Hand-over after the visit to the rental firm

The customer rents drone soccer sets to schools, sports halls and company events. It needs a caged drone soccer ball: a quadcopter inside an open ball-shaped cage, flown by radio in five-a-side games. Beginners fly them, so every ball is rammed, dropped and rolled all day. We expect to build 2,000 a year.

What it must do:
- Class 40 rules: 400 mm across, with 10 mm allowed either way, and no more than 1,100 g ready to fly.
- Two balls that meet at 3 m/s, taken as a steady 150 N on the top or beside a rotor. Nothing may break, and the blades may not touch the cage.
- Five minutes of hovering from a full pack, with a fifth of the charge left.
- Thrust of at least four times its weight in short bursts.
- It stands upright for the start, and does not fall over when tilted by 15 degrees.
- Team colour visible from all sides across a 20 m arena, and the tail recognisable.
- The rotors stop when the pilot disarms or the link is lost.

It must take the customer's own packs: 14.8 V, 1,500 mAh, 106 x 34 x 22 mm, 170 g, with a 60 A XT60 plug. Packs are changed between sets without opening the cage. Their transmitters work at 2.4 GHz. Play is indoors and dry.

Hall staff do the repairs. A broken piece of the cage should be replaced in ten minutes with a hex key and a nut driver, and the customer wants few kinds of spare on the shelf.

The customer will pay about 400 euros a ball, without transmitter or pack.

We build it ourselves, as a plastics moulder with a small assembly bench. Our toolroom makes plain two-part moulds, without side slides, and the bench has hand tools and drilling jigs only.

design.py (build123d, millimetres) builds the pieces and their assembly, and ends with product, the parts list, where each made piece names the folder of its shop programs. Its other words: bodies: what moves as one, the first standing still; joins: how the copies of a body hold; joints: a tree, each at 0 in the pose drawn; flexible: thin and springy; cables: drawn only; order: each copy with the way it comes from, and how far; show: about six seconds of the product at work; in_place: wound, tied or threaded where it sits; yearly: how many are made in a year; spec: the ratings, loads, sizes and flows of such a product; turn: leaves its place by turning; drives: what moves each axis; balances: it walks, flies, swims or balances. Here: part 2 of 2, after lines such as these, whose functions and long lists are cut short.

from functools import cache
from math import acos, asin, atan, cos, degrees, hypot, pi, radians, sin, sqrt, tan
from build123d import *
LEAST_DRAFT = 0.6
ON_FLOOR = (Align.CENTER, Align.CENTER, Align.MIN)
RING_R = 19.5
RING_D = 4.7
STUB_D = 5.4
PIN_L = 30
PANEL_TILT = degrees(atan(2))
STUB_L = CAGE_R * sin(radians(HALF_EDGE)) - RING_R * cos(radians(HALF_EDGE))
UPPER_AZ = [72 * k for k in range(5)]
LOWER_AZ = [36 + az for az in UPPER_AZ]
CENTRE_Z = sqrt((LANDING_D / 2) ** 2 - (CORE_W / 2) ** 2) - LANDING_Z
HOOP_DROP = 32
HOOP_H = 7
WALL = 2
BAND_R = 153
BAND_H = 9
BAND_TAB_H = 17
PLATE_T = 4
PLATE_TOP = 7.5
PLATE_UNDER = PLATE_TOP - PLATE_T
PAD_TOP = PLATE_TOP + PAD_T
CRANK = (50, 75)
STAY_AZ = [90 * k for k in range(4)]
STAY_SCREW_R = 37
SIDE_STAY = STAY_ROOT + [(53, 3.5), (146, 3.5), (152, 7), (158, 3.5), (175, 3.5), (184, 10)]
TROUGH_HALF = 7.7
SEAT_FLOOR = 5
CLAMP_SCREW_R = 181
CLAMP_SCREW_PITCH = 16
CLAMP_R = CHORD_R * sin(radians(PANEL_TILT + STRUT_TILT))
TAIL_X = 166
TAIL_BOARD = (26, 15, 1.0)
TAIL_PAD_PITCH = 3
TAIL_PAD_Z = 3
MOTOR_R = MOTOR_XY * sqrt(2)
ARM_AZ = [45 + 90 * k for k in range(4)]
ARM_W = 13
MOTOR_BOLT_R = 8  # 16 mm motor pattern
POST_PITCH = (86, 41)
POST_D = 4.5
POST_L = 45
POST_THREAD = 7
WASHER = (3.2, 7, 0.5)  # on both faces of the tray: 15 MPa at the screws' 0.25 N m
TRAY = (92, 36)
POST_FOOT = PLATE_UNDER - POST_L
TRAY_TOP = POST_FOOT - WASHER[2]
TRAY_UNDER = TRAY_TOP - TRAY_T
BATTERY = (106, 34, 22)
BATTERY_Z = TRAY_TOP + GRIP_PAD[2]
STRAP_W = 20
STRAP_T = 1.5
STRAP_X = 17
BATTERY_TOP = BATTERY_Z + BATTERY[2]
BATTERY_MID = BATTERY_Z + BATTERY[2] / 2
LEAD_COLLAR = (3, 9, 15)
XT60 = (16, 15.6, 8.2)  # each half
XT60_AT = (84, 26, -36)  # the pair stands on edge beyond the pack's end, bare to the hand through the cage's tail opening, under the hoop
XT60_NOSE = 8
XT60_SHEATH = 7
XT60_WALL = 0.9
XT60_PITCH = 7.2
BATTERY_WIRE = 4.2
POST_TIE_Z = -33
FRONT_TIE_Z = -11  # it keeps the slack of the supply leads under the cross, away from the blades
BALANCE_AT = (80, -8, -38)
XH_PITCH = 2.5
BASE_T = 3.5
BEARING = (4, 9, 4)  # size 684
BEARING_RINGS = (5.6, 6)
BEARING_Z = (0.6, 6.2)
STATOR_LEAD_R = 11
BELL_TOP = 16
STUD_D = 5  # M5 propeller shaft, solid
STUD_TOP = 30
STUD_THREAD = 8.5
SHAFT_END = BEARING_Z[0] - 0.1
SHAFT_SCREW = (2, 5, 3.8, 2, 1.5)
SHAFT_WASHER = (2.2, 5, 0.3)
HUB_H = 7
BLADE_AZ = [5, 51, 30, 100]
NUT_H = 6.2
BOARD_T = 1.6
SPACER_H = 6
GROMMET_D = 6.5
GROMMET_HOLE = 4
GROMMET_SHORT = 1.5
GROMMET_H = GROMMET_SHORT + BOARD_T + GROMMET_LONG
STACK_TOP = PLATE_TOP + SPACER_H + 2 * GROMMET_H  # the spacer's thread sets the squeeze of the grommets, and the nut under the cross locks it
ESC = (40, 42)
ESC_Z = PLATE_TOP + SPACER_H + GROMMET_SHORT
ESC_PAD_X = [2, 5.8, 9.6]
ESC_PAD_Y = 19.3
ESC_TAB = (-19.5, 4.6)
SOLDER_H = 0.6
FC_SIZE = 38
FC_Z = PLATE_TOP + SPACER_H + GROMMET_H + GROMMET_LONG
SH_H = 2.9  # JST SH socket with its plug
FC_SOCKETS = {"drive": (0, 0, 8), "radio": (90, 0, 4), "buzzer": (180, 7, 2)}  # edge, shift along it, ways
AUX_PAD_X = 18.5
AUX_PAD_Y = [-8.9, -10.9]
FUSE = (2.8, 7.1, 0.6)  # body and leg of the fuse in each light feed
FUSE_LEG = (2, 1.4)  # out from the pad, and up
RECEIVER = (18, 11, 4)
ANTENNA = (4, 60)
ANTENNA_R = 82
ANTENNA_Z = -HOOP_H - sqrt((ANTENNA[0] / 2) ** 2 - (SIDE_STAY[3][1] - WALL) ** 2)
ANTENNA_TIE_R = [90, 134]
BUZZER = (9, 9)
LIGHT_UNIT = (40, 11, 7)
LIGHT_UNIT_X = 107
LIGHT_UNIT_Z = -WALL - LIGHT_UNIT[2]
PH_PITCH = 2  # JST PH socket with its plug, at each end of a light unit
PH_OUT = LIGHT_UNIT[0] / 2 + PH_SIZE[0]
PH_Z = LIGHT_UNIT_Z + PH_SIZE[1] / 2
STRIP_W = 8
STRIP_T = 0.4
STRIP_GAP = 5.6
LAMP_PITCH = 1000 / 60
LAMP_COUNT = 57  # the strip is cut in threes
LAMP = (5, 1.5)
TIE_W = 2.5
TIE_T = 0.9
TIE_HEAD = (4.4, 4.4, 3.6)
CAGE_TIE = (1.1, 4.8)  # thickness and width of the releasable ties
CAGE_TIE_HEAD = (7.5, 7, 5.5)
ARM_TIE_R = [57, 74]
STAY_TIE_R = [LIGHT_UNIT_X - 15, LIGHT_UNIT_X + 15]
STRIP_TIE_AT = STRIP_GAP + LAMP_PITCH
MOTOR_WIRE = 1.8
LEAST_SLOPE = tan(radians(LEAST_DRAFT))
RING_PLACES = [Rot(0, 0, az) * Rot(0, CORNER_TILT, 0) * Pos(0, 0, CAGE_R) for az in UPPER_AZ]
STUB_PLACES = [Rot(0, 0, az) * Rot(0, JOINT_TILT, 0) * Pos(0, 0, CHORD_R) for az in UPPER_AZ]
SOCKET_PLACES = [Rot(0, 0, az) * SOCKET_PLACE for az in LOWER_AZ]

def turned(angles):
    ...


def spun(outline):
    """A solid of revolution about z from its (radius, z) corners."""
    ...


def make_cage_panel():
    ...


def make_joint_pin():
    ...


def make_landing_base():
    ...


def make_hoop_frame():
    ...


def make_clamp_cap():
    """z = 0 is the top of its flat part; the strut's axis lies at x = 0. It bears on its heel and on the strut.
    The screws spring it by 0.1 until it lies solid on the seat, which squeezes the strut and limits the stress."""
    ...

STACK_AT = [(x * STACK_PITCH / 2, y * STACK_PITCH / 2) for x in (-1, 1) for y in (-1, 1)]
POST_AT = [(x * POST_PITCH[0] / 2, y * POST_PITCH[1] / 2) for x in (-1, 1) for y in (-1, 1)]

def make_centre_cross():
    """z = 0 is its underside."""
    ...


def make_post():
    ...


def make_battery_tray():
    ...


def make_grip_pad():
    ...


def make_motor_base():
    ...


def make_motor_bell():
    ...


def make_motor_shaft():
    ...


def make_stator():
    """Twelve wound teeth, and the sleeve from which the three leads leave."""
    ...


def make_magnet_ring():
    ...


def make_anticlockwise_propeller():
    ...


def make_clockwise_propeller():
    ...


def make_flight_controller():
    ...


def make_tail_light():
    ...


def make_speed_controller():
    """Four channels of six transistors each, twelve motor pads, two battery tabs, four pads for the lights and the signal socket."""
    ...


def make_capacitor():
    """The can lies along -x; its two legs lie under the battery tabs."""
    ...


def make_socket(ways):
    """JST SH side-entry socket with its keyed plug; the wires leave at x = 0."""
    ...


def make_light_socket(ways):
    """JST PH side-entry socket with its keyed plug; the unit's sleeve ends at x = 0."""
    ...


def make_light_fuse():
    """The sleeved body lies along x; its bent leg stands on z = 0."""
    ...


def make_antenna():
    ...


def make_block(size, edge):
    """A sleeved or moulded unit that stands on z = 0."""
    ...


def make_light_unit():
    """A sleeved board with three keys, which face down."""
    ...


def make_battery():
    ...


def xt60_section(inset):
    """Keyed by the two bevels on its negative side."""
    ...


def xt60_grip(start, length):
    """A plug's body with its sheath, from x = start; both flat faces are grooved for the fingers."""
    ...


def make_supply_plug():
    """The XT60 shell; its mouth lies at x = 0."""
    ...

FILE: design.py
def make_battery_plug():
    """The XT60 half whose nose enters the shell; its shoulder lies at x = 0."""
    grip, nose = xt60_grip(0, XT60[0] - XT60_NOSE + XT60_SHEATH), xt60_section(XT60_WALL + 0.05)
    with BuildPart() as plug:
        add(grip)
        with BuildSketch(Plane.YZ):
            add(nose)
        extrude(amount=0.2 - XT60_NOSE)
    return plug.part


def make_balance_plug():
    """JST XH, five ways."""
    with BuildPart() as plug:
        Box(7.5, 4.2, 14.8, align=(Align.MIN, Align.CENTER, Align.CENTER))
        with Locations(*[(5, -2.1, (k - 2) * XH_PITCH) for k in range(5)]):
            Box(2, 1, 1.2, mode=Mode.SUBTRACT)
    return plug.part


def loop(inside, thick, width):
    """A band drawn tight round an outline in the yz plane."""
    with BuildSketch() as outside:
        add(inside)
        offset(amount=thick)
    with BuildPart() as band:
        with BuildSketch(Plane.YZ):
            add(outside.sketch)
            add(inside, mode=Mode.SUBTRACT)
        extrude(amount=width / 2, both=True)
    return band.part


def make_strap(lapped):
    """z = 0 is the top of the hoop. The rear strap is longer, and its end laps over the pack."""
    tray, pack = TRAY[1] / 2, BATTERY[1] / 2
    with BuildSketch() as inside:
        Polygon((-tray, TRAY_UNDER), (tray, TRAY_UNDER), (tray, TRAY_TOP), (pack, BATTERY_TOP), (-pack, BATTERY_TOP), (-tray, TRAY_TOP), align=None)
    band = loop(inside.sketch, STRAP_T, STRAP_W)
    with BuildPart() as strap:
        add(band)
        with Locations((0, -tray - STRAP_T - 0.5, BATTERY_MID)):
            Box(STRAP_W + 4, 3, 9)
        if lapped:
            with Locations((0, 0, BATTERY_TOP + STRAP_T)):
                Box(STRAP_W, BATTERY[1], STRAP_T, align=ON_FLOOR)
    return strap.part


def tie_round(outline, head):
    """A cable tie round (y, z) corners; its head stands out along y from the given place."""
    with BuildSketch() as inside:
        Polygon(*outline, align=None)
    band = loop(inside.sketch, TIE_T, TIE_W)
    with BuildPart() as tie:
        add(band)
        with Locations((0, head[0] + TIE_T / 2, head[1])):
            Box(TIE_HEAD[0], TIE_HEAD[2], TIE_HEAD[1], align=(Align.CENTER, Align.MIN, Align.CENTER))
    return tie.part


def make_arm_tie():
    """Round an arm and its three leads; z = 0 is the arm's underside."""
    arm, leads, top = ARM_W / 2, 1.7 * MOTOR_WIRE, PLATE_T + MOTOR_WIRE + 0.2
    return tie_round([(-arm, 0), (arm, 0), (arm, PLATE_T), (leads, top), (-leads, top), (-arm, PLATE_T)], (arm, PLATE_T / 2))


def make_stay_tie():
    """Round the nose stay, with the buzzer's leads above it and the light controller below."""
    half, unit = TROUGH_HALF, LIGHT_UNIT[1] / 2
    return tie_round([(-half, -HOOP_H), (-unit, LIGHT_UNIT_Z), (unit, LIGHT_UNIT_Z), (half, -HOOP_H), (half, 0), (1.2, 1.1), (-1.2, 1.1), (-half, 0)], (half, -HOOP_H / 2))


def make_antenna_tie():
    """Round a side stay and the antenna, which it draws into the mouth of the channel."""
    half, low = SIDE_STAY[3][1], ANTENNA_Z - ANTENNA[0] / 2
    return tie_round([(-half, -HOOP_H), (-1.3, low), (1.3, low), (half, -HOOP_H), (half, 0), (-half, 0)], (half, -HOOP_H / 2))


def make_post_tie():
    """A figure of eight round a post and the two supply leads, so that neither they nor the plug can swing up to the blades; y = 0 is the post's axis."""
    lane = XT60_AT[1] - POST_PITCH[1] / 2
    with BuildSketch() as leads:
        with Locations((lane, 0)):
            SlotCenterToCenter(BATTERY_WIRE, BATTERY_WIRE, rotation=90)
    eye, band = make_ring(POST_D, POST_D + 2 * TIE_T, TIE_W), loop(leads.sketch, TIE_T, TIE_W)
    with BuildPart() as tie:
        add(band)
        with Locations((0, 0, -TIE_W / 2)):
            add(eye)
        with Locations((0, lane + BATTERY_WIRE / 2 + TIE_T / 2)):
            Box(TIE_HEAD[0], TIE_HEAD[2], TIE_HEAD[1], align=(Align.CENTER, Align.MIN, Align.CENTER))
    return tie.part


def make_strip_tie():
    """Round the band and an end of the strip; y = 0 is the band's outer face, and y points inward."""
    return tie_round([(-STRIP_T, -BAND_TAB_H), (WALL, -BAND_TAB_H), (WALL, 0), (-STRIP_T, 0)], (WALL, -BAND_H / 2))


def make_cage_tie():
    """Lengthwise round two butted stubs, through both their rings."""
    with BuildSketch() as inside:
        SlotCenterToCenter(2 * STUB_L, STUB_D)
    band = loop(inside.sketch, *CAGE_TIE)
    with BuildPart() as tie:
        add(band)
        with Locations((0, STUB_L + STUB_D / 2 + CAGE_TIE[0] / 2, -1)):
            Box(CAGE_TIE_HEAD[0], CAGE_TIE_HEAD[2], CAGE_TIE_HEAD[1], align=(Align.CENTER, Align.MIN, Align.CENTER))
    return tie.part


def band_face(z):
    return BAND_R + z * LEAST_SLOPE


def make_light_strip():
    low, high = -BAND_TAB_H, STRIP_W - BAND_TAB_H
    gap = degrees(STRIP_GAP / BAND_R)
    with BuildPart() as strip:
        with BuildSketch(Plane.XZ.rotated((0, 0, 180 + gap))):
            Polygon((band_face(low), low), (band_face(low) + STRIP_T, low), (band_face(high) + STRIP_T, high), (band_face(high), high), align=None)
        revolve(axis=Axis.Z, revolution_arc=360 - 2 * gap)
    return strip.part


def make_strip_lamp():
    with BuildPart() as lamp:
        Box(LAMP[1], LAMP[0], LAMP[0], align=(Align.MIN, Align.CENTER, Align.CENTER))
    return lamp.part


def make_buzzer():
    with BuildPart() as buzzer:
        Cylinder(BUZZER[0] / 2, BUZZER[1], align=ON_FLOOR)
        fillet(buzzer.edges().sort_by(Axis.Z)[-1], 0.6)
        with Locations((0, 0, BUZZER[1])):
            Hole(1, 1.5)
    return buzzer.part


def make_grommet():
    flange, waist, bore = GROMMET_D / 2, GROMMET_HOLE / 2, 3.1 / 2
    return spun([(bore, 0), (flange, 0), (flange, GROMMET_SHORT), (waist, GROMMET_SHORT), (waist, GROMMET_SHORT + BOARD_T),
                 (flange, GROMMET_SHORT + BOARD_T), (flange, GROMMET_H), (bore, GROMMET_H)])


def make_ring(bore, outside, width):
    with BuildPart() as ring:
        Cylinder(outside / 2, width, align=ON_FLOOR)
        Hole(bore / 2)
    return ring.part


def make_screw(d, length, head_d, head_h, key, button=False):
    with BuildPart() as screw:
        with BuildSketch(Plane.XZ):
            with BuildLine():
                Polyline((0, head_h), (0, -length), (0.4 * d, -length), (d / 2, 0.12 * d - length), (d / 2, 0), (head_d / 2, 0), (head_d / 2, 0.25 if button else 0.9 * head_h))
                if button:
                    RadiusArc((head_d / 2, 0.25), (0.6 * key + 0.1, head_h), -0.55 * head_d)
                    Line((0.6 * key + 0.1, head_h), (0, head_h))
                else:
                    Polyline((head_d / 2, 0.9 * head_h), (head_d / 2 - 0.1 * head_h, head_h), (0, head_h))
            make_face()
        revolve(axis=Axis.Z)
        with BuildSketch(Plane.XY.offset(head_h)):
            RegularPolygon(key / 2, 6, major_radius=False)
        extrude(amount=-0.55 * head_h, mode=Mode.SUBTRACT)
    return screw.part


def make_nut(d, flats, height):
    corner = flats / 2 / cos(radians(30))
    bevel = (corner - flats / 2) * tan(radians(30))
    crown = spun([(0, 0), (flats / 2 - 0.05, 0), (corner + 0.1, bevel + 0.1), (corner + 0.1, height - bevel - 0.1), (flats / 2 - 0.05, height), (0, height)])
    with BuildPart() as nut:
        with BuildSketch():
            RegularPolygon(flats / 2, 6, major_radius=False)
        extrude(amount=height)
        add(crown, mode=Mode.INTERSECT)
        Hole(d / 2)
    return nut.part


def make_lock_nut():
    hexagon = make_nut(3, 5.5, 2.4)
    crown = spun([(1.5, 2.3), (2.6, 2.3), (2.6, 3.6), (2.2, 4), (1.5, 4)])
    with BuildPart() as nut:
        add([hexagon, crown])
    return nut.part


def make_propeller_nut():
    hexagon = make_nut(STUD_D, 8, NUT_H - 1.4)
    collar = spun([(STUD_D / 2, 0), (5.8, 0), (5.8, 0.6), (3.7, 1.6), (3.7, NUT_H - 0.5), (3.2, NUT_H), (STUD_D / 2, NUT_H)])
    with BuildPart() as nut:
        add([hexagon, collar])
    return nut.part


# ---------------------------------------------------------------- places

BALL = Pos(0, 0, CENTRE_Z)
FRAME = BALL * Pos(0, 0, -HOOP_DROP)
FLIP = Rot(180, 0, 0)
LOWER_PANELS = [BALL * Rot(0, 0, az) * Rot(0, 180 - PANEL_TILT, 0) for az in LOWER_AZ]
UPPER_PANELS = [BALL * Rot(0, 0, az) * Rot(0, PANEL_TILT, 0) * Rot(0, 0, 180) for az in UPPER_AZ]
PANELS = LOWER_PANELS + UPPER_PANELS + [BALL]
ARMS = [FRAME * turn for turn in turned(ARM_AZ)]
MOTORS = [arm * Pos(MOTOR_R, 0, PAD_TOP) for arm in ARMS]
HANDS = [1, -1, 1, -1]
PROPELLERS = [m * Pos(0, 0, BELL_TOP) * Rot(0, 0, blade - az) for m, az, blade in zip(MOTORS, ARM_AZ, BLADE_AZ)]
BEARINGS = [m * Pos(0, 0, z) for m in MOTORS for z in BEARING_Z]
CLAMPS = [FRAME * turn for turn in turned(LOWER_AZ)]
CLAMP_SCREWS = [c * Pos(CLAMP_SCREW_R, side * CLAMP_SCREW_PITCH / 2) for c in CLAMPS for side in (-1, 1)]
STAY_SCREWS = [FRAME * turn * Pos(STAY_SCREW_R, 0) for turn in turned(STAY_AZ)]
STACK = [FRAME * Pos(*at) for at in STACK_AT]
POSTS = [FRAME * Pos(*at) for at in POST_AT]
SOCKETS = {name: Rot(0, 0, edge) * Pos(FC_SIZE / 2, shift, FC_Z + BOARD_T) for name, (edge, shift, _) in FC_SOCKETS.items()}
LIGHT_UNITS = [FRAME * turn * Pos(LIGHT_UNIT_X, 0, LIGHT_UNIT_Z) for turn in turned((180, 0))]
LIGHT_IN, LIGHT_OUT = (turn * Pos(LIGHT_UNIT[0] / 2, 0) for turn in turned((180, 0)))
FUSE_Z = ESC_Z + BOARD_T + SOLDER_H
LAMP_Z = STRIP_W / 2 - BAND_TAB_H
LAMPS = [FRAME * Rot(0, 0, degrees((k - (LAMP_COUNT - 1) / 2) * LAMP_PITCH / BAND_R)) * Pos(band_face(LAMP_Z) + STRIP_T, 0, LAMP_Z) * Rot(0, LEAST_DRAFT, 0)
         for k in range(LAMP_COUNT)]
STUBS = [(n, panel * stub) for n, panel in enumerate(PANELS, 1) for stub in STUB_PLACES]
JOINTS = [(a, b, q) for a, p in STUBS for b, q in STUBS if a < b and (p.position - q.position).length < 0.1]
TIED = [(a, b, at) for a, b, at in JOINTS if 5 < a < b < 11]
TIED += [(a, b, at) for a, b, at in JOINTS if a < 6 <= b and abs(at.position.X) > 150]  # upper to lower panels at nose and tail, clear of the rotors

if __name__ == "__main__":
    panel, pin, cage_tie, cap, post = make_cage_panel(), make_joint_pin(), make_cage_tie(), make_clamp_cap(), make_post()
    motor_base, bell, shaft, stator, magnets = make_motor_base(), make_motor_bell(), make_motor_shaft(), make_stator(), make_magnet_ring()
    outer, inner = make_ring(BEARING_RINGS[1], BEARING[1], BEARING[2]), make_ring(BEARING[0], BEARING_RINGS[0], BEARING[2])
    left_hand, right_hand, prop_nut = make_clockwise_propeller(), make_anticlockwise_propeller(), make_propeller_nut()
    m3x12, m3x10, m3x10_cap = make_screw(3, 12, 5.5, 3, 2.5), make_screw(3, 10, 5.7, 1.65, 2, True), make_screw(3, 10, 5.5, 3, 2.5)
    m3x30, shaft_screw, shaft_washer, washer = make_screw(3, 30, 5.5, 3, 2.5), make_screw(*SHAFT_SCREW), make_ring(*SHAFT_WASHER), make_ring(*WASHER)
    nut, spacer, grommet = make_lock_nut(), make_nut(3, 5.5, SPACER_H), make_grommet()
    m3x8, arm_tie, lamp = make_screw(3, 8, 5.5, 3, 2.5), make_arm_tie(), make_strip_lamp()
    stay_tie, strip_tie, antenna_tie, post_tie = make_stay_tie(), make_strip_tie(), make_antenna_tie(), make_post_tie()
    light_unit, light_socket, fuse = make_light_unit(), make_light_socket(2), make_light_fuse()
    assembly = Compound(children=[
        FRAME * make_hoop_frame(),  # Hoop frame-1
        BALL * make_landing_base(),  # Landing base-1
        *[at * panel for at in PANELS],  # Cage panel
        *[at * pin for _, _, at in JOINTS],  # Joint pin
        *[at * Rot(0, 0, 90) * cage_tie for _, _, at in TIED],  # Cage tie
        *[at * Pos(CLAMP_R, 0) * cap for at in CLAMPS],  # Clamp cap
        *[at * m3x10 for at in CLAMP_SCREWS],  # Clamp screw
        *[at * Pos(0, 0, -SEAT_FLOOR) * FLIP * nut for at in CLAMP_SCREWS],  # Clamp nut
        FRAME * Pos(0, 0, PLATE_UNDER) * make_centre_cross(),  # Centre cross-1
        *[at * Pos(0, 0, PLATE_UNDER - WALL) * FLIP * m3x12 for at in STAY_SCREWS],  # Stay screw
        *[at * Pos(0, 0, PLATE_TOP) * nut for at in STAY_SCREWS],  # Stay nut
        *[at * motor_base for at in MOTORS],  # Motor base
        *[at * outer for at in BEARINGS],  # Bearing outer ring
        *[at * inner for at in BEARINGS],  # Bearing inner ring
        *[at * stator for at in MOTORS],  # Stator
        *[at * magnets for at in MOTORS],  # Magnet ring
        *[at * bell for at in MOTORS],  # Motor bell
        *[at * Pos(0, 0, SHAFT_END) * shaft for at in MOTORS],  # Motor shaft
        *[at * Pos(0, 0, SHAFT_END) * FLIP * shaft_washer for at in MOTORS],  # Shaft washer
        *[at * Pos(0, 0, SHAFT_END - SHAFT_WASHER[2]) * FLIP * shaft_screw for at in MOTORS],  # Shaft screw
        *[at * turn * Pos(MOTOR_BOLT_R, 0, PLATE_UNDER - PAD_TOP) * FLIP * m3x10 for at in MOTORS for turn in turned(ARM_AZ)],  # Motor screw
        *[at * right_hand for at in PROPELLERS[0::2]],  # Anticlockwise propeller
        *[at * left_hand for at in PROPELLERS[1::2]],  # Clockwise propeller
        *[at * Pos(0, 0, HUB_H) * prop_nut for at in PROPELLERS],  # Propeller nut
        *[at * Pos(r, 0, PLATE_UNDER) * arm_tie for at in ARMS for r in ARM_TIE_R],  # Arm tie
        *[at * Pos(0, 0, STACK_TOP) * m3x30 for at in STACK],  # Stack screw
        *[at * Pos(0, 0, PLATE_TOP) * spacer for at in STACK],  # Stack spacer
        *[at * Pos(0, 0, PLATE_TOP + SPACER_H) * grommet for at in STACK],  # Grommet
        *[at * Pos(0, 0, STACK_TOP) * FLIP * grommet for at in STACK],  # Grommet
        *[at * Pos(0, 0, PLATE_UNDER) * FLIP * nut for at in STACK],  # Stack nut
        FRAME * Pos(0, 0, ESC_Z) * make_speed_controller(),  # Speed controller-1
        FRAME * Pos(-ESC[0] / 2 - 2.3, 0, ESC_Z - 0.3) * make_capacitor(),  # Capacitor-1
        *[FRAME * Pos(side * AUX_PAD_X, AUX_PAD_Y[0], FUSE_Z) * Rot(0, 0, 90 - 90 * side) * fuse for side in (-1, 1)],  # Light fuse
        FRAME * Pos(0, 0, FC_Z) * make_flight_controller(),  # Flight controller-1
        FRAME * SOCKETS["drive"] * make_socket(FC_SOCKETS["drive"][2]),  # Drive socket-1
        FRAME * SOCKETS["radio"] * make_socket(FC_SOCKETS["radio"][2]),  # Radio socket-1
        FRAME * SOCKETS["buzzer"] * make_socket(FC_SOCKETS["buzzer"][2]),  # Buzzer socket-1
        FRAME * Pos(0, 0, PLATE_UNDER - RECEIVER[2]) * make_block(RECEIVER, 1),  # Receiver-1
        FRAME * Rot(0, 0, 90) * Pos(ANTENNA_R, 0, ANTENNA_Z) * make_antenna(),  # Antenna-1
        *[FRAME * Rot(0, 0, 90) * Pos(r, 0) * antenna_tie for r in ANTENNA_TIE_R],  # Antenna tie
        FRAME * Pos(-CLAMP_SCREW_R - 1, 0) * make_buzzer(),  # Buzzer-1
        FRAME * make_light_strip(),  # Light strip-1
        *[at * lamp for at in LAMPS],  # Strip lamp
        *[FRAME * Rot(0, 0, 90 + side * degrees(STRIP_TIE_AT / BAND_R)) * Pos(0, BAND_R) * Rot(0, 0, 180) * strip_tie for side in (-1, 1)],  # Strip tie
        *[FRAME * Pos(-r, 0) * stay_tie for r in STAY_TIE_R],  # Stay tie
        LIGHT_UNITS[0] * light_unit,  # Light controller-1
        LIGHT_UNITS[1] * light_unit,  # Tail light driver-1
        *[at * LIGHT_IN * light_socket for at in LIGHT_UNITS],  # Light socket
        LIGHT_UNITS[1] * LIGHT_OUT * light_socket,  # Light socket-3
        LIGHT_UNITS[0] * LIGHT_OUT * make_light_socket(4),  # Strip socket-1
        FRAME * Plane((TAIL_X - TAIL_BOARD[2] / 2, 0, TAIL_BOARD[1] / 2), x_dir=(0, 1, 0), z_dir=(1, 0, 0)).location * make_tail_light(),  # Tail light-1
        *[at * Pos(0, 0, POST_FOOT) * post for at in POSTS],  # Post
        *[at * Pos(0, 0, PLATE_TOP) * m3x10_cap for at in POSTS],  # Post screw
        POSTS[3] * Pos(0, 0, POST_TIE_Z) * post_tie,  # Post tie-1
        POSTS[1] * Pos(0, 0, FRONT_TIE_Z) * post_tie,  # Post tie-2
        FRAME * Pos(0, 0, TRAY_UNDER) * make_battery_tray(),  # Battery tray-1
        *[at * Pos(0, 0, z) * washer for z in (TRAY_TOP, TRAY_UNDER - WASHER[2]) for at in POSTS],  # Tray washer
        *[at * Pos(0, 0, TRAY_UNDER - WASHER[2]) * FLIP * m3x8 for at in POSTS],  # Tray screw
        FRAME * Pos(0, 0, TRAY_TOP) * make_grip_pad(),  # Grip pad-1
        FRAME * Pos(0, 0, BATTERY_Z) * make_battery(),  # Battery-1
        FRAME * Pos(*XT60_AT) * make_battery_plug(),  # Battery plug-1
        FRAME * Pos(*XT60_AT) * make_supply_plug(),  # Supply plug-1
        FRAME * Pos(*BALANCE_AT) * make_balance_plug(),  # Balance plug-1
        FRAME * Pos(-STRAP_X, 0) * make_strap(False),  # Front strap-1
        FRAME * Pos(STRAP_X, 0) * make_strap(True),  # Rear strap-1
    ])


# ---------------------------------------------------------------- wiring

def wire(d, colour, corners, place=Pos()):
    """A lead along corners given in the hoop frame's coordinates; each corner is rounded as widely as its legs allow."""
    points = [(FRAME * place * Pos(*c)).position for c in corners]
    legs = [b - a for a, b in zip(points, points[1:])]
    halves = [0] + [tan(radians(a.get_angle(b)) / 2) for a, b in zip(legs, legs[1:])] + [0]
    through = [(points[0], legs[0])]
    for k in range(1, len(points) - 1):
        radius = min(0.98 * legs[k - 1].length / (halves[k - 1] + halves[k]), 0.98 * legs[k].length / (halves[k] + halves[k + 1]), 8 * d)
        before, after = legs[k - 1].normalized(), legs[k].normalized()
        through += [(points[k] - before * radius * halves[k], before), (points[k] + after * radius * halves[k], after)]
    through.append((points[-1], legs[-1]))
    through = [t for t, last in zip(through, [None] + through) if last is None or (t[0] - last[0]).length > d / 2 or t is through[-1]]
    return {"d": d, "finish": f"{colour} rubber", "through": [["frame", [round(v, 2) for v in p], [round(v, 3) for v in way.normalized()]] for p, way in through]}


def motor_lead(sx, sy, k):
    def on_arm(r, z):
        side = (1 - k) * (MOTOR_WIRE + 0.1)
        return sx * (r - side) / sqrt(2), sy * (r + side) / sqrt(2), z
    pad, low, high = ESC_Z + BOARD_T + SOLDER_H + MOTOR_WIRE / 2, PLATE_TOP + MOTOR_WIRE / 2 + 0.1, PAD_TOP + 2.4
    return wire(MOTOR_WIRE, "white", [(sx * ESC_PAD_X[k], sy * ESC_PAD_Y, pad), (sx * (ESC_PAD_X[k] + 6), sy * (ESC_PAD_Y + 6.5 - k), pad), on_arm(49, low),
                                      on_arm(78, low), on_arm(84, high), on_arm(MOTOR_R - STATOR_LEAD_R, high)])


def supply_lead(colour, side):
    """Close round the nose edge of the cross, then back through the ties on both right posts to the plug; side 1 is the upper lead."""
    (x, y, z), post, out = XT60_AT, POST_PITCH[0] / 2, side * BATTERY_WIRE / 2
    pad, high, low = ESC_Z + BOARD_T + SOLDER_H + BATTERY_WIRE / 2, FRONT_TIE_Z + out, POST_TIE_Z + out
    turn, end, cup = -post - 14, x - XT60[0] - XT60_SHEATH, z + side * XT60_PITCH / 2
    return wire(BATTERY_WIRE, colour, [(ESC_TAB[0], side * ESC_TAB[1], pad), (-39, side * ESC_TAB[1], pad), (turn, 4 + out, 9 + out), (turn, y, high),
                                       (side + 5 - post, y, high), (side - 10, y, low), (post + 6, y, low), (end - 3, y, cup), (end, y, cup)])


def light_supply(sx, k):
    """The red lead starts at its fuse. Both pass through the middle of a wire hole."""
    start = [(AUX_PAD_X + FUSE_LEG[0] + FUSE[1], AUX_PAD_Y[0], FUSE_Z + FUSE_LEG[1]), (AUX_PAD_X, AUX_PAD_Y[1], FUSE_Z + 0.6)][k]
    hole, y, low = (27.2 - 1.6 * k, -24.6), (k - 0.5) * PH_PITCH, -4 - 1.4 * k
    corners = [start, (33.2 - 2.5 * k, *start[1:]), (*hole, start[2]), (*hole, low), (40, -12, low), (62, -7 + 1.5 * k, -10), (73, y, -9.5), (77, y, PH_Z), (LIGHT_UNIT_X - PH_OUT, y, PH_Z)]
    return wire(1.2, ("red", "black")[k], [(sx * x, y, z) for x, y, z in corners])


def buzzer_lead(k):
    top, y, x = FC_Z + BOARD_T + SH_H / 2, -FC_SOCKETS["buzzer"][1] + 0.5 - k, -24.9 + 1.1 * k
    return wire(0.9, ("red", "black")[k], [(-FC_SIZE / 2, y, top), (x, y, top), (x, -21.8, top - 5), (x, -21.8, -k), (-38, -10.5, -k), (-54, -10.5, -k), (-64, k - 8, 3.6 - k),
                                           (-73, k - 0.5, 1.4), (-80, k - 0.5, 0.55), (-165, k - 0.5, 0.55), (-172, k - 0.5, 2.5), (-CLAMP_SCREW_R - 1 + BUZZER[0] / 2, k - 0.5, 2.5)])


def radio_lead(k):
    top, x, low = FC_Z + BOARD_T + SH_H / 2, k - 1.5, PLATE_UNDER - RECEIVER[2] / 2
    drop = (-27.5 - x * 0.7, 23.5 + x * 0.7)
    return wire(0.8, ("red", "black", "white", "yellow")[k], [(x, FC_SIZE / 2, top), (x, 25 + x, top), (*drop, top - 6), (*drop, low - 2), (-19 - x * 0.7, -x, low - 1), (-RECEIVER[0] / 2, -x, low)])


def antenna_lead():
    low = PLATE_UNDER - RECEIVER[2] / 2
    return wire(1.1, "grey", [(0, RECEIVER[1] / 2, low), (0, 14, low), (0, 26, -3), (0, CRANK[0], -3), (0, CRANK[1] - 2, ANTENNA_Z), (0, ANTENNA_R, ANTENNA_Z)])


def drive_lead(k):
    y, low, top = k - 3.5, ESC_Z + BOARD_T + SH_H / 2, FC_Z + BOARD_T + SH_H / 2
    return wire(0.8, "orange", [(ESC[0] / 2, y, low), (25, y, low), (25, y, top), (FC_SIZE / 2, y, top)])


def strip_lead(k):
    z, end, y = LAMP_Z + (k - 1.5) * 1.6, LIGHT_UNIT_X + PH_OUT, (k - 1.5) * PH_PITCH
    return wire(0.9, ("black", "green", "red", "blue")[k], [(-end, y, PH_Z), (-end - 2, y, PH_Z), (-end - 8, y * 0.6, z + 1), (-BAND_R - 6, -2.5, z), (-BAND_R - 0.9, STRIP_GAP + 2.5, z)])


def tail_lead(k):
    end, y, low, rise = LIGHT_UNIT_X + PH_OUT, (k - 0.5) * TAIL_PAD_PITCH, LIGHT_UNIT_Z - 0.5, (143 - 1.6 * k, 11 + k)
    return wire(0.9, ("red", "black")[k], [(end, (k - 0.5) * PH_PITCH, PH_Z), (end + 2, (k - 0.5) * PH_PITCH, PH_Z), (141 - 1.4 * k, 2 + k, low), (*rise, low), (*rise, TAIL_PAD_Z + 1.4 * k),
                                           (158, y, TAIL_PAD_Z + k), (TAIL_X - TAIL_BOARD[2] / 2, y, TAIL_PAD_Z)])


def pack_lead(colour, side):
    """Out of the pack's end, and round to the back of its plug."""
    (x, y, z), collar, rise = XT60_AT, BATTERY[0] / 2 + LEAD_COLLAR[0], side * XT60_PITCH / 2
    end = x + XT60[0] - XT60_NOSE + XT60_SHEATH
    return wire(BATTERY_WIRE, colour, [(collar, 0, BATTERY_MID + rise), (collar + 4, 0, BATTERY_MID + rise), (x - 4, 0, z + rise), (end + 15, 0, z + rise), (end + 15, y, z + rise), (end, y, z + rise)])


def balance_lead(k):
    x, y, z = BALANCE_AT
    return wire(1.2, "red" if k == 0 else "grey", [(BATTERY[0] / 2, y, z + 7 + (k - 2) * 1.3), (BATTERY[0] / 2 + 8, y, z + 7 + (k - 2) * 1.3), (x - 5, y, z + (k - 2) * XH_PITCH), (x, y, z + (k - 2) * XH_PITCH)])


# ---------------------------------------------------------------- product

def copies(name, first, count=None):
    return [f"{name}-{n}" for n in (range(1, first + 1) if count is None else range(first, first + count))]


def put(names, way=None, travel=30):
    step = {"put": [names] if isinstance(names, str) else names}
    return step if way is None else {**step, "from": [round(v, 4) for v in way], "travel": travel}


def toward(place, way):
    return (place * Pos(*way)).position - place.position


def thread(d, pitch, start, end, place=Pos(), male=False):
    first, last = ([round(v, 3) for v in (place * Pos(0, 0, z)).position] for z in (start, end))
    return {"male": male, "d": d, "pitch": pitch, "from": first, "to": last}


UP, DOWN = (0, 0, 1), (0, 0, -1)
ROTORS = ["rear right rotor", "front right rotor", "front left rotor", "rear left rotor"]
PROPELLER_NAMES = ["Anticlockwise propeller-1", "Clockwise propeller-1", "Anticlockwise propeller-2", "Clockwise propeller-2"]
MOTOR = "brushless outrunner motor 2306, balanced, 12 slots 14 poles, 1950 rpm/V, 14.8 V 40 A"
PROPELLER = "three-blade racing propeller 5.5 x 4 inch, 5 mm bore, balanced"
LIGHT_SOCKETS = {"Light controller": ["Light socket-1", "Strip socket-1"], "Tail light driver": ["Light socket-2", "Light socket-3"]}
BOWL, CROWN = [1, 3, 2, 4, 5], [6, 7, 8, 9, 10, 11]  # the panels of the cage's halves, in their order
STRIP = "RGB LED strip 12 V 12 W, 60 lamps a metre, self-adhesive"


def rotor_parts(n):
    return [f"{name}-{n}" for name in ("Motor bell", "Motor shaft", "Magnet ring", "Shaft washer", "Shaft screw")] + copies("Bearing inner ring", 2 * n - 1, 2)


def motor_steps(n):
    return [put([f"Motor base-{n}", f"Stator-{n}", *copies("Bearing outer ring", 2 * n - 1, 2), *rotor_parts(n)], UP), put(copies("Motor screw", 4 * n - 3, 4), DOWN)]


def light_steps(unit, sockets):
    return [{"group": unit, "steps": [put(f"{unit}-1"), put(sockets, DOWN)]}, put(f"@{unit}", DOWN)]


def clamp_steps(n):
    return [put(f"Clamp cap-{n}", UP, 60), put(copies("Clamp screw", 2 * n - 1, 2), UP, 15), put(copies("Clamp nut", 2 * n - 1, 2), DOWN, 10)]


def pin_steps(coming, there):
    """A pin goes into each stub that waits for one of the coming panels."""
    return [put(f"Joint pin-{k}", toward(at, (1 if a in coming else -1, 0, 0)), PIN_L) for k, (a, b, at) in enumerate(JOINTS, 1)
            if {a, b} & set(coming) and {a, b} & set(there)]


def panel_steps(panels):
    """The first of the panels is there. Each further one slides into its socket of the base, or on to its pins.
    Where it closes a ring its stubs are sprung on (up to 8 N a millimetre), and the joints are pushed home together; the springing is not drawn"""
    steps = []
    for k, n in enumerate(panels[1:], 1):
        pins = pin_steps([n], panels[:k])
        way = toward(SOCKET_PLACES[n - 1], UP) if n in BOWL else sum((Vector(pin["from"]) for pin in pins), Vector()).normalized()
        steps += [*pins, put(f"Cage panel-{n}", way, 60)]
    return steps


def blow(n, ring):
    """150 N on the outside of one ring of a panel, toward the ball's centre."""
    at = PANELS[n - 1] * RING_PLACES[ring]
    return {"on": f"Cage panel-{n}", "newtons": 150, "way": [round(v, 3) for v in toward(at, DOWN)], "at": [round(v, 1) for v in (at * Pos(-RING_R, 0, RING_D / 2)).position]}


def spin(turns):
    return {rotor: 360 * t for rotor, t in zip(ROTORS, turns)}


product = {
    "name": "Class 40 drone soccer ball",
    "yearly": 2000,
    "pieces": {
        "Cage panel": {"folder": "cage_panel", "material": "PA6-GF30", "finish": "white plastic"},  # impact-modified
        "Landing base": {"folder": "landing_base", "material": "PA6", "finish": "white plastic"},
        "Hoop frame": {"folder": "hoop_frame", "material": "PA6-GF30", "finish": "black plastic"},
        "Clamp cap": {"folder": "clamp_cap", "material": "PA6-GF30", "finish": "black plastic"},

        "Centre cross": {"folder": "centre_cross", "material": "phenolic laminate", "finish": "#26272b plastic"},
        "Battery tray": {"folder": "battery_tray", "material": "ABS", "finish": "#1f35b5 plastic"},
        "Grip pad": {"folder": "grip_pad", "material": "rubber", "finish": "black rubber"},
        "Flight controller": {"folder": "flight_controller", "material": "FR4", "finish": "black plastic"},
        "Tail light": {"folder": "tail_light", "material": "FR4", "finish": "black plastic"},
        "Joint pin": {"bought": "pultruded carbon fibre rod 3 x 30, ground h8, chamfered", "material": "carbon fibre", "finish": "black plastic", "grams": 0.33},
        "Post": {"bought": "round aluminium standoff M3 x 45, 4.5 across", "material": "aluminium", "finish": "#b3261e anodised aluminium", "grams": 1.6,
                 "threads": [thread(3, 0.5, 0, POST_THREAD), thread(3, 0.5, POST_L, POST_L - POST_THREAD)]},
        "Motor base": {"bought": MOTOR, "material": "aluminium", "finish": "#9c1520 anodised aluminium", "grams": 2.5,
                       "threads": [thread(3, 0.5, 0, BASE_T, turn * Pos(MOTOR_BOLT_R, 0)) for turn in turned(ARM_AZ)]},
        "Motor bell": {"bought": MOTOR, "material": "aluminium", "finish": "#9c1520 anodised aluminium", "grams": 3.7,
                       "threads": [thread(STUD_D, 0.8, STUD_TOP, STUD_TOP - STUD_THREAD, male=True)]},
        "Stator": {"bought": MOTOR, "material": "copper", "finish": "copper", "grams": 14},
        "Magnet ring": {"bought": MOTOR, "material": "steel", "finish": "black paint", "grams": 7.5},
        "Motor shaft": {"bought": MOTOR, "material": "steel", "finish": "steel", "grams": 1.2},
        "Bearing outer ring": {"bought": MOTOR, "material": "steel", "finish": "steel", "grams": 0.7},
        "Bearing inner ring": {"bought": MOTOR, "material": "steel", "finish": "steel", "grams": 0.3},
        "Shaft washer": {"bought": MOTOR, "material": "brass", "finish": "brass", "grams": 0.04},
        "Shaft screw": {"bought": MOTOR, "material": "steel", "finish": "blackened steel", "grams": 0.3},
        "Anticlockwise propeller": {"bought": f"{PROPELLER}, anticlockwise", "material": "PC", "finish": "#35363f plastic", "grams": 3.5},
        "Clockwise propeller": {"bought": f"{PROPELLER}, clockwise", "material": "PC", "finish": "#35363f plastic", "grams": 3.5},
        "Motor screw": {"bought": "ISO7380 M3x10", "finish": "blackened steel"},
        "Propeller nut": {"bought": "flanged nylon-insert lock nut M5, aluminium", "material": "aluminium", "finish": "black paint", "grams": 0.7, "threads": [thread(STUD_D, 0.8, 0, NUT_H)]},
        "Clamp screw": {"bought": "ISO7380 M3x10", "finish": "blackened steel"},
        "Clamp nut": {"bought": "ISO10511 M3", "finish": "blackened steel"},
        "Stay screw": {"bought": "ISO4762 M3x12", "finish": "blackened steel"},
        "Stay nut": {"bought": "ISO10511 M3", "finish": "blackened steel"},
        "Post screw": {"bought": "ISO4762 M3x10"},
        "Tray screw": {"bought": "ISO4762 M3x8", "finish": "blackened steel"},
        "Tray washer": {"bought": "ISO7089 M3", "finish": "blackened steel"},
        "Stack screw": {"bought": "ISO4762 M3x30", "finish": "blackened steel"},
        "Stack spacer": {"bought": "nylon hexagon spacer M3 x 6, tapped through", "material": "PA6", "finish": "black plastic", "grams": 0.15, "threads": [thread(3, 0.5, 0, SPACER_H)]},
        "Stack nut": {"bought": "ISO10511 M3", "finish": "blackened steel"},
        "Grommet": {"bought": "silicone damping grommet for 4 mm board holes", "material": "silicone", "finish": "#c8431f rubber", "grams": 0.2},
        "Speed controller": {"bought": "four-channel brushless speed controller 14.8 V 4 x 45 A with current sensor", "material": "FR4", "finish": "#1c1d22 plastic", "grams": 14},
        "Capacitor": {"bought": "low-ESR capacitor 470 uF 25 V", "material": "aluminium", "finish": "black plastic", "grams": 1.2},
        "Drive socket": {"bought": "JST SH connector, 8 ways, 1 A", "material": "PA6", "finish": "#e8e2d0 plastic", "grams": 0.3},
        "Radio socket": {"bought": "JST SH connector, 4 ways, 1 A", "material": "PA6", "finish": "#e8e2d0 plastic", "grams": 0.2},
        "Buzzer socket": {"bought": "JST SH connector, 2 ways, 1 A", "material": "PA6", "finish": "#e8e2d0 plastic", "grams": 0.1},
        "Receiver": {"bought": "2.4 GHz radio receiver 5 V 0.3 W with U.FL socket", "material": "FR4", "finish": "black plastic", "grams": 1.5},
        "Antenna": {"bought": "2.4 GHz sleeve dipole antenna on 90 mm coaxial lead, U.FL plug", "material": "copper", "finish": "black plastic", "grams": 1},
        "Light fuse": {"bought": "axial fuse 3 A 32 V, very fast, breaks 300 A", "material": "ceramic", "finish": "black plastic", "grams": 0.3},
        "Light socket": {"bought": "JST PH connector, 2 ways, 2 A", "material": "PA6", "finish": "black plastic", "grams": 0.3},
        "Strip socket": {"bought": "JST PH connector, 4 ways, 2 A", "material": "PA6", "finish": "black plastic", "grams": 0.5},
        "Buzzer": {"bought": "buzzer 5 V 0.15 W", "material": "ABS", "finish": "black plastic", "grams": 1},
        "Light strip": {"bought": STRIP, "material": "PET", "finish": "#6b6148 plastic", "grams": 12, "flexible": True},
        "Strip lamp": {"bought": STRIP, "material": "PC", "finish": "#3dff9a plastic", "grams": 0.1},
        "Light controller": {"bought": "RGB strip controller with regulator, 14.8 V in, 12 V 2 A out", "material": "FR4", "finish": "red plastic", "grams": 5},
        "Tail light driver": {"bought": "LED dimmer with regulator, 14.8 V in, 12 V 0.5 A out", "material": "FR4", "finish": "white plastic", "grams": 5},
        "Battery": {"bought": "lithium polymer pack 4S 14.8 V 1500 mAh 120C", "material": "lithium polymer", "finish": "#a9aca8 plastic", "grams": 170},
        "Battery plug": {"bought": "XT60 connector 60 A with sheath", "material": "PA6", "finish": "yellow plastic", "grams": 4},
        "Supply plug": {"bought": "XT60 connector 60 A with sheath", "material": "PA6", "finish": "yellow plastic", "grams": 4},
        "Balance plug": {"bought": "JST XH balance plug, 5 ways", "material": "PA6", "finish": "white plastic", "grams": 0.5},
        "Front strap": {"bought": "hook-and-loop battery strap 20 x 200", "material": "fabric", "finish": "black fabric", "grams": 4},
        "Rear strap": {"bought": "hook-and-loop battery strap 20 x 220", "material": "fabric", "finish": "black fabric", "grams": 4.5},
        "Arm tie": {"bought": "cable tie 2.5 x 100, black", "material": "PA6", "finish": "black plastic", "grams": 0.2, "flexible": True},
        "Stay tie": {"bought": "cable tie 2.5 x 100, black", "material": "PA6", "finish": "black plastic", "grams": 0.2, "flexible": True},
        "Strip tie": {"bought": "cable tie 2.5 x 100, black", "material": "PA6", "finish": "black plastic", "grams": 0.2, "flexible": True},
        "Antenna tie": {"bought": "cable tie 2.5 x 100, black", "material": "PA6", "finish": "black plastic", "grams": 0.2, "flexible": True},
        "Post tie": {"bought": "cable tie 2.5 x 100, black", "material": "PA6", "finish": "black plastic", "grams": 0.2, "flexible": True},
        "Cage tie": {"bought": "releasable cable tie 4.8 x 200, natural, cut to length", "material": "PA6", "finish": "#ecebdf plastic", "grams": 0.9, "flexible": True},
    },
    "bodies": {"frame": ["Hoop frame-1"],
               **{rotor: [*rotor_parts(n), PROPELLER_NAMES[n - 1], f"Propeller nut-{n}"] for n, rotor in enumerate(ROTORS, 1)}},
    # Each cap and its two screws clamp the top strut of a lower panel to the hoop; the joins leave this to the screws
    # Motor, post and tray screws have a dry nylon locking patch; no liquid compound goes near the ABS tray or the propellers
    "joins": [
        *[[f"Joint pin-{k}", f"Cage panel-{n}", "press"] for k, joint in enumerate(JOINTS, 1) for n in joint[:2]],
        *[[f"Cage tie-{k}", f"Cage panel-{n}", "tie"] for k, joint in enumerate(TIED, 1) for n in joint[:2]],
        *[[f"Cage panel-{n}", "Landing base-1", "press"] for n in range(1, 6)],  # the five sockets are splayed, so the pinned panels also lock the base by their form
        *[[tie, "Centre cross-1", "tie"] for tie in copies("Arm tie", 8)],
        *[[tie, "Hoop frame-1", "tie"] for tie in copies("Stay tie", 2) + copies("Strip tie", 2) + copies("Antenna tie", 2)],
        *[[tie, "Antenna-1", "tie"] for tie in copies("Antenna tie", 2)], ["Post tie-1", "Post-4", "tie"], ["Post tie-2", "Post-2", "tie"],
        *[[fuse, "Speed controller-1", "solder"] for fuse in copies("Light fuse", 2)],
        *[[socket, f"{unit}-1", "solder"] for unit, sockets in LIGHT_SOCKETS.items() for socket in sockets],
        *[[f"{name} socket-1", "Flight controller-1", "solder"] for name in ("Drive", "Radio", "Buzzer")],
        *[[f"{name}-1", "Hoop frame-1", "glue"] for name in ("Light strip", "Light controller", "Tail light driver", "Tail light")],
        *[[f"{strap} strap-1", held, "tie"] for strap in ("Front", "Rear") for held in ("Battery-1", "Battery tray-1")],
        *[[lamp, "Light strip-1", "solder"] for lamp in copies("Strip lamp", LAMP_COUNT)],
        ["Capacitor-1", "Speed controller-1", "solder"], ["Receiver-1", "Centre cross-1", "glue"], ["Buzzer-1", "Clamp cap-3", "glue"], ["Grip pad-1", "Battery tray-1", "glue"],
        # The strip and the grip pad are self-adhesive; the light units, receiver and buzzer sit on foam tape, drawn without its thickness
    ],
    "joints": [{"name": rotor, "type": "hinge", "on": "frame", "moves": rotor, "at": list(at.position), "axis": [0, 0, hand]} for rotor, at, hand in zip(ROTORS, MOTORS, HANDS)],
    # 1950 rpm/V gives 4.9 mN m an ampere: 25 A rated, 40 A peak. Each propeller lifts 2.5 N at 11,200 rpm and 6.1 A, and 10.4 N at 23,000 rpm and 22 A
    "drives": [{"joint": rotor, "by": [f"Stator-{n}", f"Magnet ring-{n}"], "rated": 0.12, "peak": 0.19, "speed": 138000} for n, rotor in enumerate(ROTORS, 1)],
    "balances": True,
    # Battery rail: the pack, 14.8 V, 15 A in hover (it gives 180 A), through the XT60 pair (the isolator) and two 12 AWG leads to the speed controller and its capacitor.
    # The flight controller reads the current sensor and holds the pack to the plug's 60 A; more passes only in bursts of 1 s, which warm plug and motor leads by under 20 K.
    # The motors' rail has no fuse yet; its red supply lead needs one that carries 60 A and the 1 s bursts. The buzzer warns of low voltage.
    # Motors: each on its own 45 A channel by its three white 20 AWG leads, soldered to the pads; 40 A peak. They brake electrically, and are sensed by their back voltage.
    # Flight controller: battery rail (behind a 0.75 A resettable fuse), ground, four throttle lines, current and telemetry on the orange ribbon. The gyro and accelerometer are on the board,
    # and a TVS array guards its USB socket.
    # 5 V rail: the flight controller's step-down converter, 2 A; it feeds the receiver (four leads, serial), the buzzer (two leads) and the 3.3 V regulator, 0.6 A.
    # Converter and USB each reach that rail through a 1 A diode, so USB leaves the battery rail dead.
    # 12 V rails: the light controller, 2 A, feeds the strip by four leads; the tail light driver, 0.5 A, the tail light by two. Both are plugged in and out,
    # and each draws on the speed controller's pads through its own 3 A fuse, which sits on the pad. The antenna's coaxial lead plugs into the receiver.
    # Stop: the transmitter's arming switch, or a lost link, sets all four throttle lines to stop.
    "cables": [
        supply_lead("red", -1), supply_lead("black", 1), pack_lead("red", -1), pack_lead("black", 1),
        *[balance_lead(k) for k in range(5)],
        *[motor_lead(sx, sy, k) for sx in (-1, 1) for sy in (-1, 1) for k in range(3)],
        *[drive_lead(k) for k in range(8)],
        *[radio_lead(k) for k in range(4)], antenna_lead(),
        *[buzzer_lead(k) for k in range(2)],
        *[light_supply(sx, k) for sx in (-1, 1) for k in range(2)],
        *[strip_lead(k) for k in range(4)],
        *[tail_lead(k) for k in range(2)],
    ],
    "order": [
        put("Hoop frame-1"),
        {**put("Centre cross-1", UP, 40), "turn": {"at": [0, 0, 0], "axis": [0, 0, 1], "angle": -22}},
        put(copies("Stay screw", 4), DOWN), put(copies("Stay nut", 4), UP),
        *[step for n in range(1, 5) for step in motor_steps(n)],
        put(copies("Stack spacer", 4), UP),
        # Capacitor, fuses, light feeds and supply leads are soldered on the bench, and the motor leads before the flight controller covers their pads
        {"group": "speed controller", "steps": [put("Speed controller-1"), put(copies("Grommet", 4), UP), put("Capacitor-1", (-1, 0, 0)), put(copies("Light fuse", 2), UP)]},
        put("@speed controller", UP), put("Supply plug-1", DOWN),
        *[step for unit, sockets in LIGHT_SOCKETS.items() for step in light_steps(unit, sockets)],
        {"group": "flight controller", "steps": [put("Flight controller-1"), put(["Drive socket-1", "Radio socket-1", "Buzzer socket-1"], UP), put(copies("Grommet", 5, 4), DOWN)]},
        put("@flight controller", UP), put(copies("Stack screw", 4), UP, 40), put(copies("Stack nut", 4), DOWN),
        put(["Receiver-1", "Antenna-1"], DOWN), put("Tail light-1", UP),
        put(["Light strip-1", *copies("Strip lamp", LAMP_COUNT)], DOWN),  # the strip comes with its lamps, and is laid round the band
        put(copies("Post", 4), DOWN), put(copies("Post screw", 4), UP),
        {"put": copies("Arm tie", 8) + copies("Stay tie", 2) + copies("Strip tie", 2) + copies("Antenna tie", 2) + copies("Post tie", 2), "in_place": "tied"},
        {"group": "tray", "steps": [put("Battery tray-1"), put("Grip pad-1", UP)]},
        put(copies("Tray washer", 4), DOWN), put("@tray", DOWN), put(copies("Tray washer", 5, 4), DOWN), put(copies("Tray screw", 4), DOWN),
        # The pack comes with its two plugs; in play it goes in through the cage
        {"put": ["Battery-1"], "path": [[105, 0, 0], [0, 0, -80]]}, put("Balance plug-1", (1, 0, 0)),
        {"put": ["Front strap-1", "Rear strap-1"], "in_place": "tied"},
        put("Cage panel-1", toward(SOCKET_PLACES[0], UP), 60), put("Landing base-1", toward(SOCKET_PLACES[0], DOWN), 20), *panel_steps(BOWL),
        *[step for n in range(1, 6) for step in clamp_steps(n)], put("Buzzer-1", UP),
        put(PROPELLER_NAMES, UP, 60), put(copies("Propeller nut", 4), UP),
        {"group": "crown", "steps": [put("Cage panel-6"), *panel_steps(CROWN), {"put": copies("Cage tie", 5), "in_place": "tied"}]},
        *pin_steps(CROWN, BOWL), put("@crown", UP, 60), {"put": copies("Cage tie", 6, 4), "in_place": "tied"},
        put("Battery plug-1", (1, 0, 0), 15),
    ],
    "show": [{"light": True, "seconds": 0.5},
             {"move": spin((1, 1, 1, 1)), "seconds": 1.5},
             {"move": spin((7, 7, 7, 7)), "seconds": 1.5, "steady": True},
             {"move": spin((15, 11, 11, 15)), "seconds": 1.5, "steady": True},
             {"move": spin((22, 16, 18, 20)), "seconds": 1.5, "steady": True}],
    "spec": {"grams": 1020,
             "size": [400, 400, 381], "volts": 14.8,
             "loads": [{"on": "Cage panel-11", "newtons": 150, "way": [0, 0, -1]}, blow(9, 3),  # two balls that meet at 3 m/s, on top or beside a rotor, stated as a steady load
                       *[{"on": name, "newtons": 10.4, "way": [0, 0, 1]} for name in copies("Motor bell", 4)]]},
}
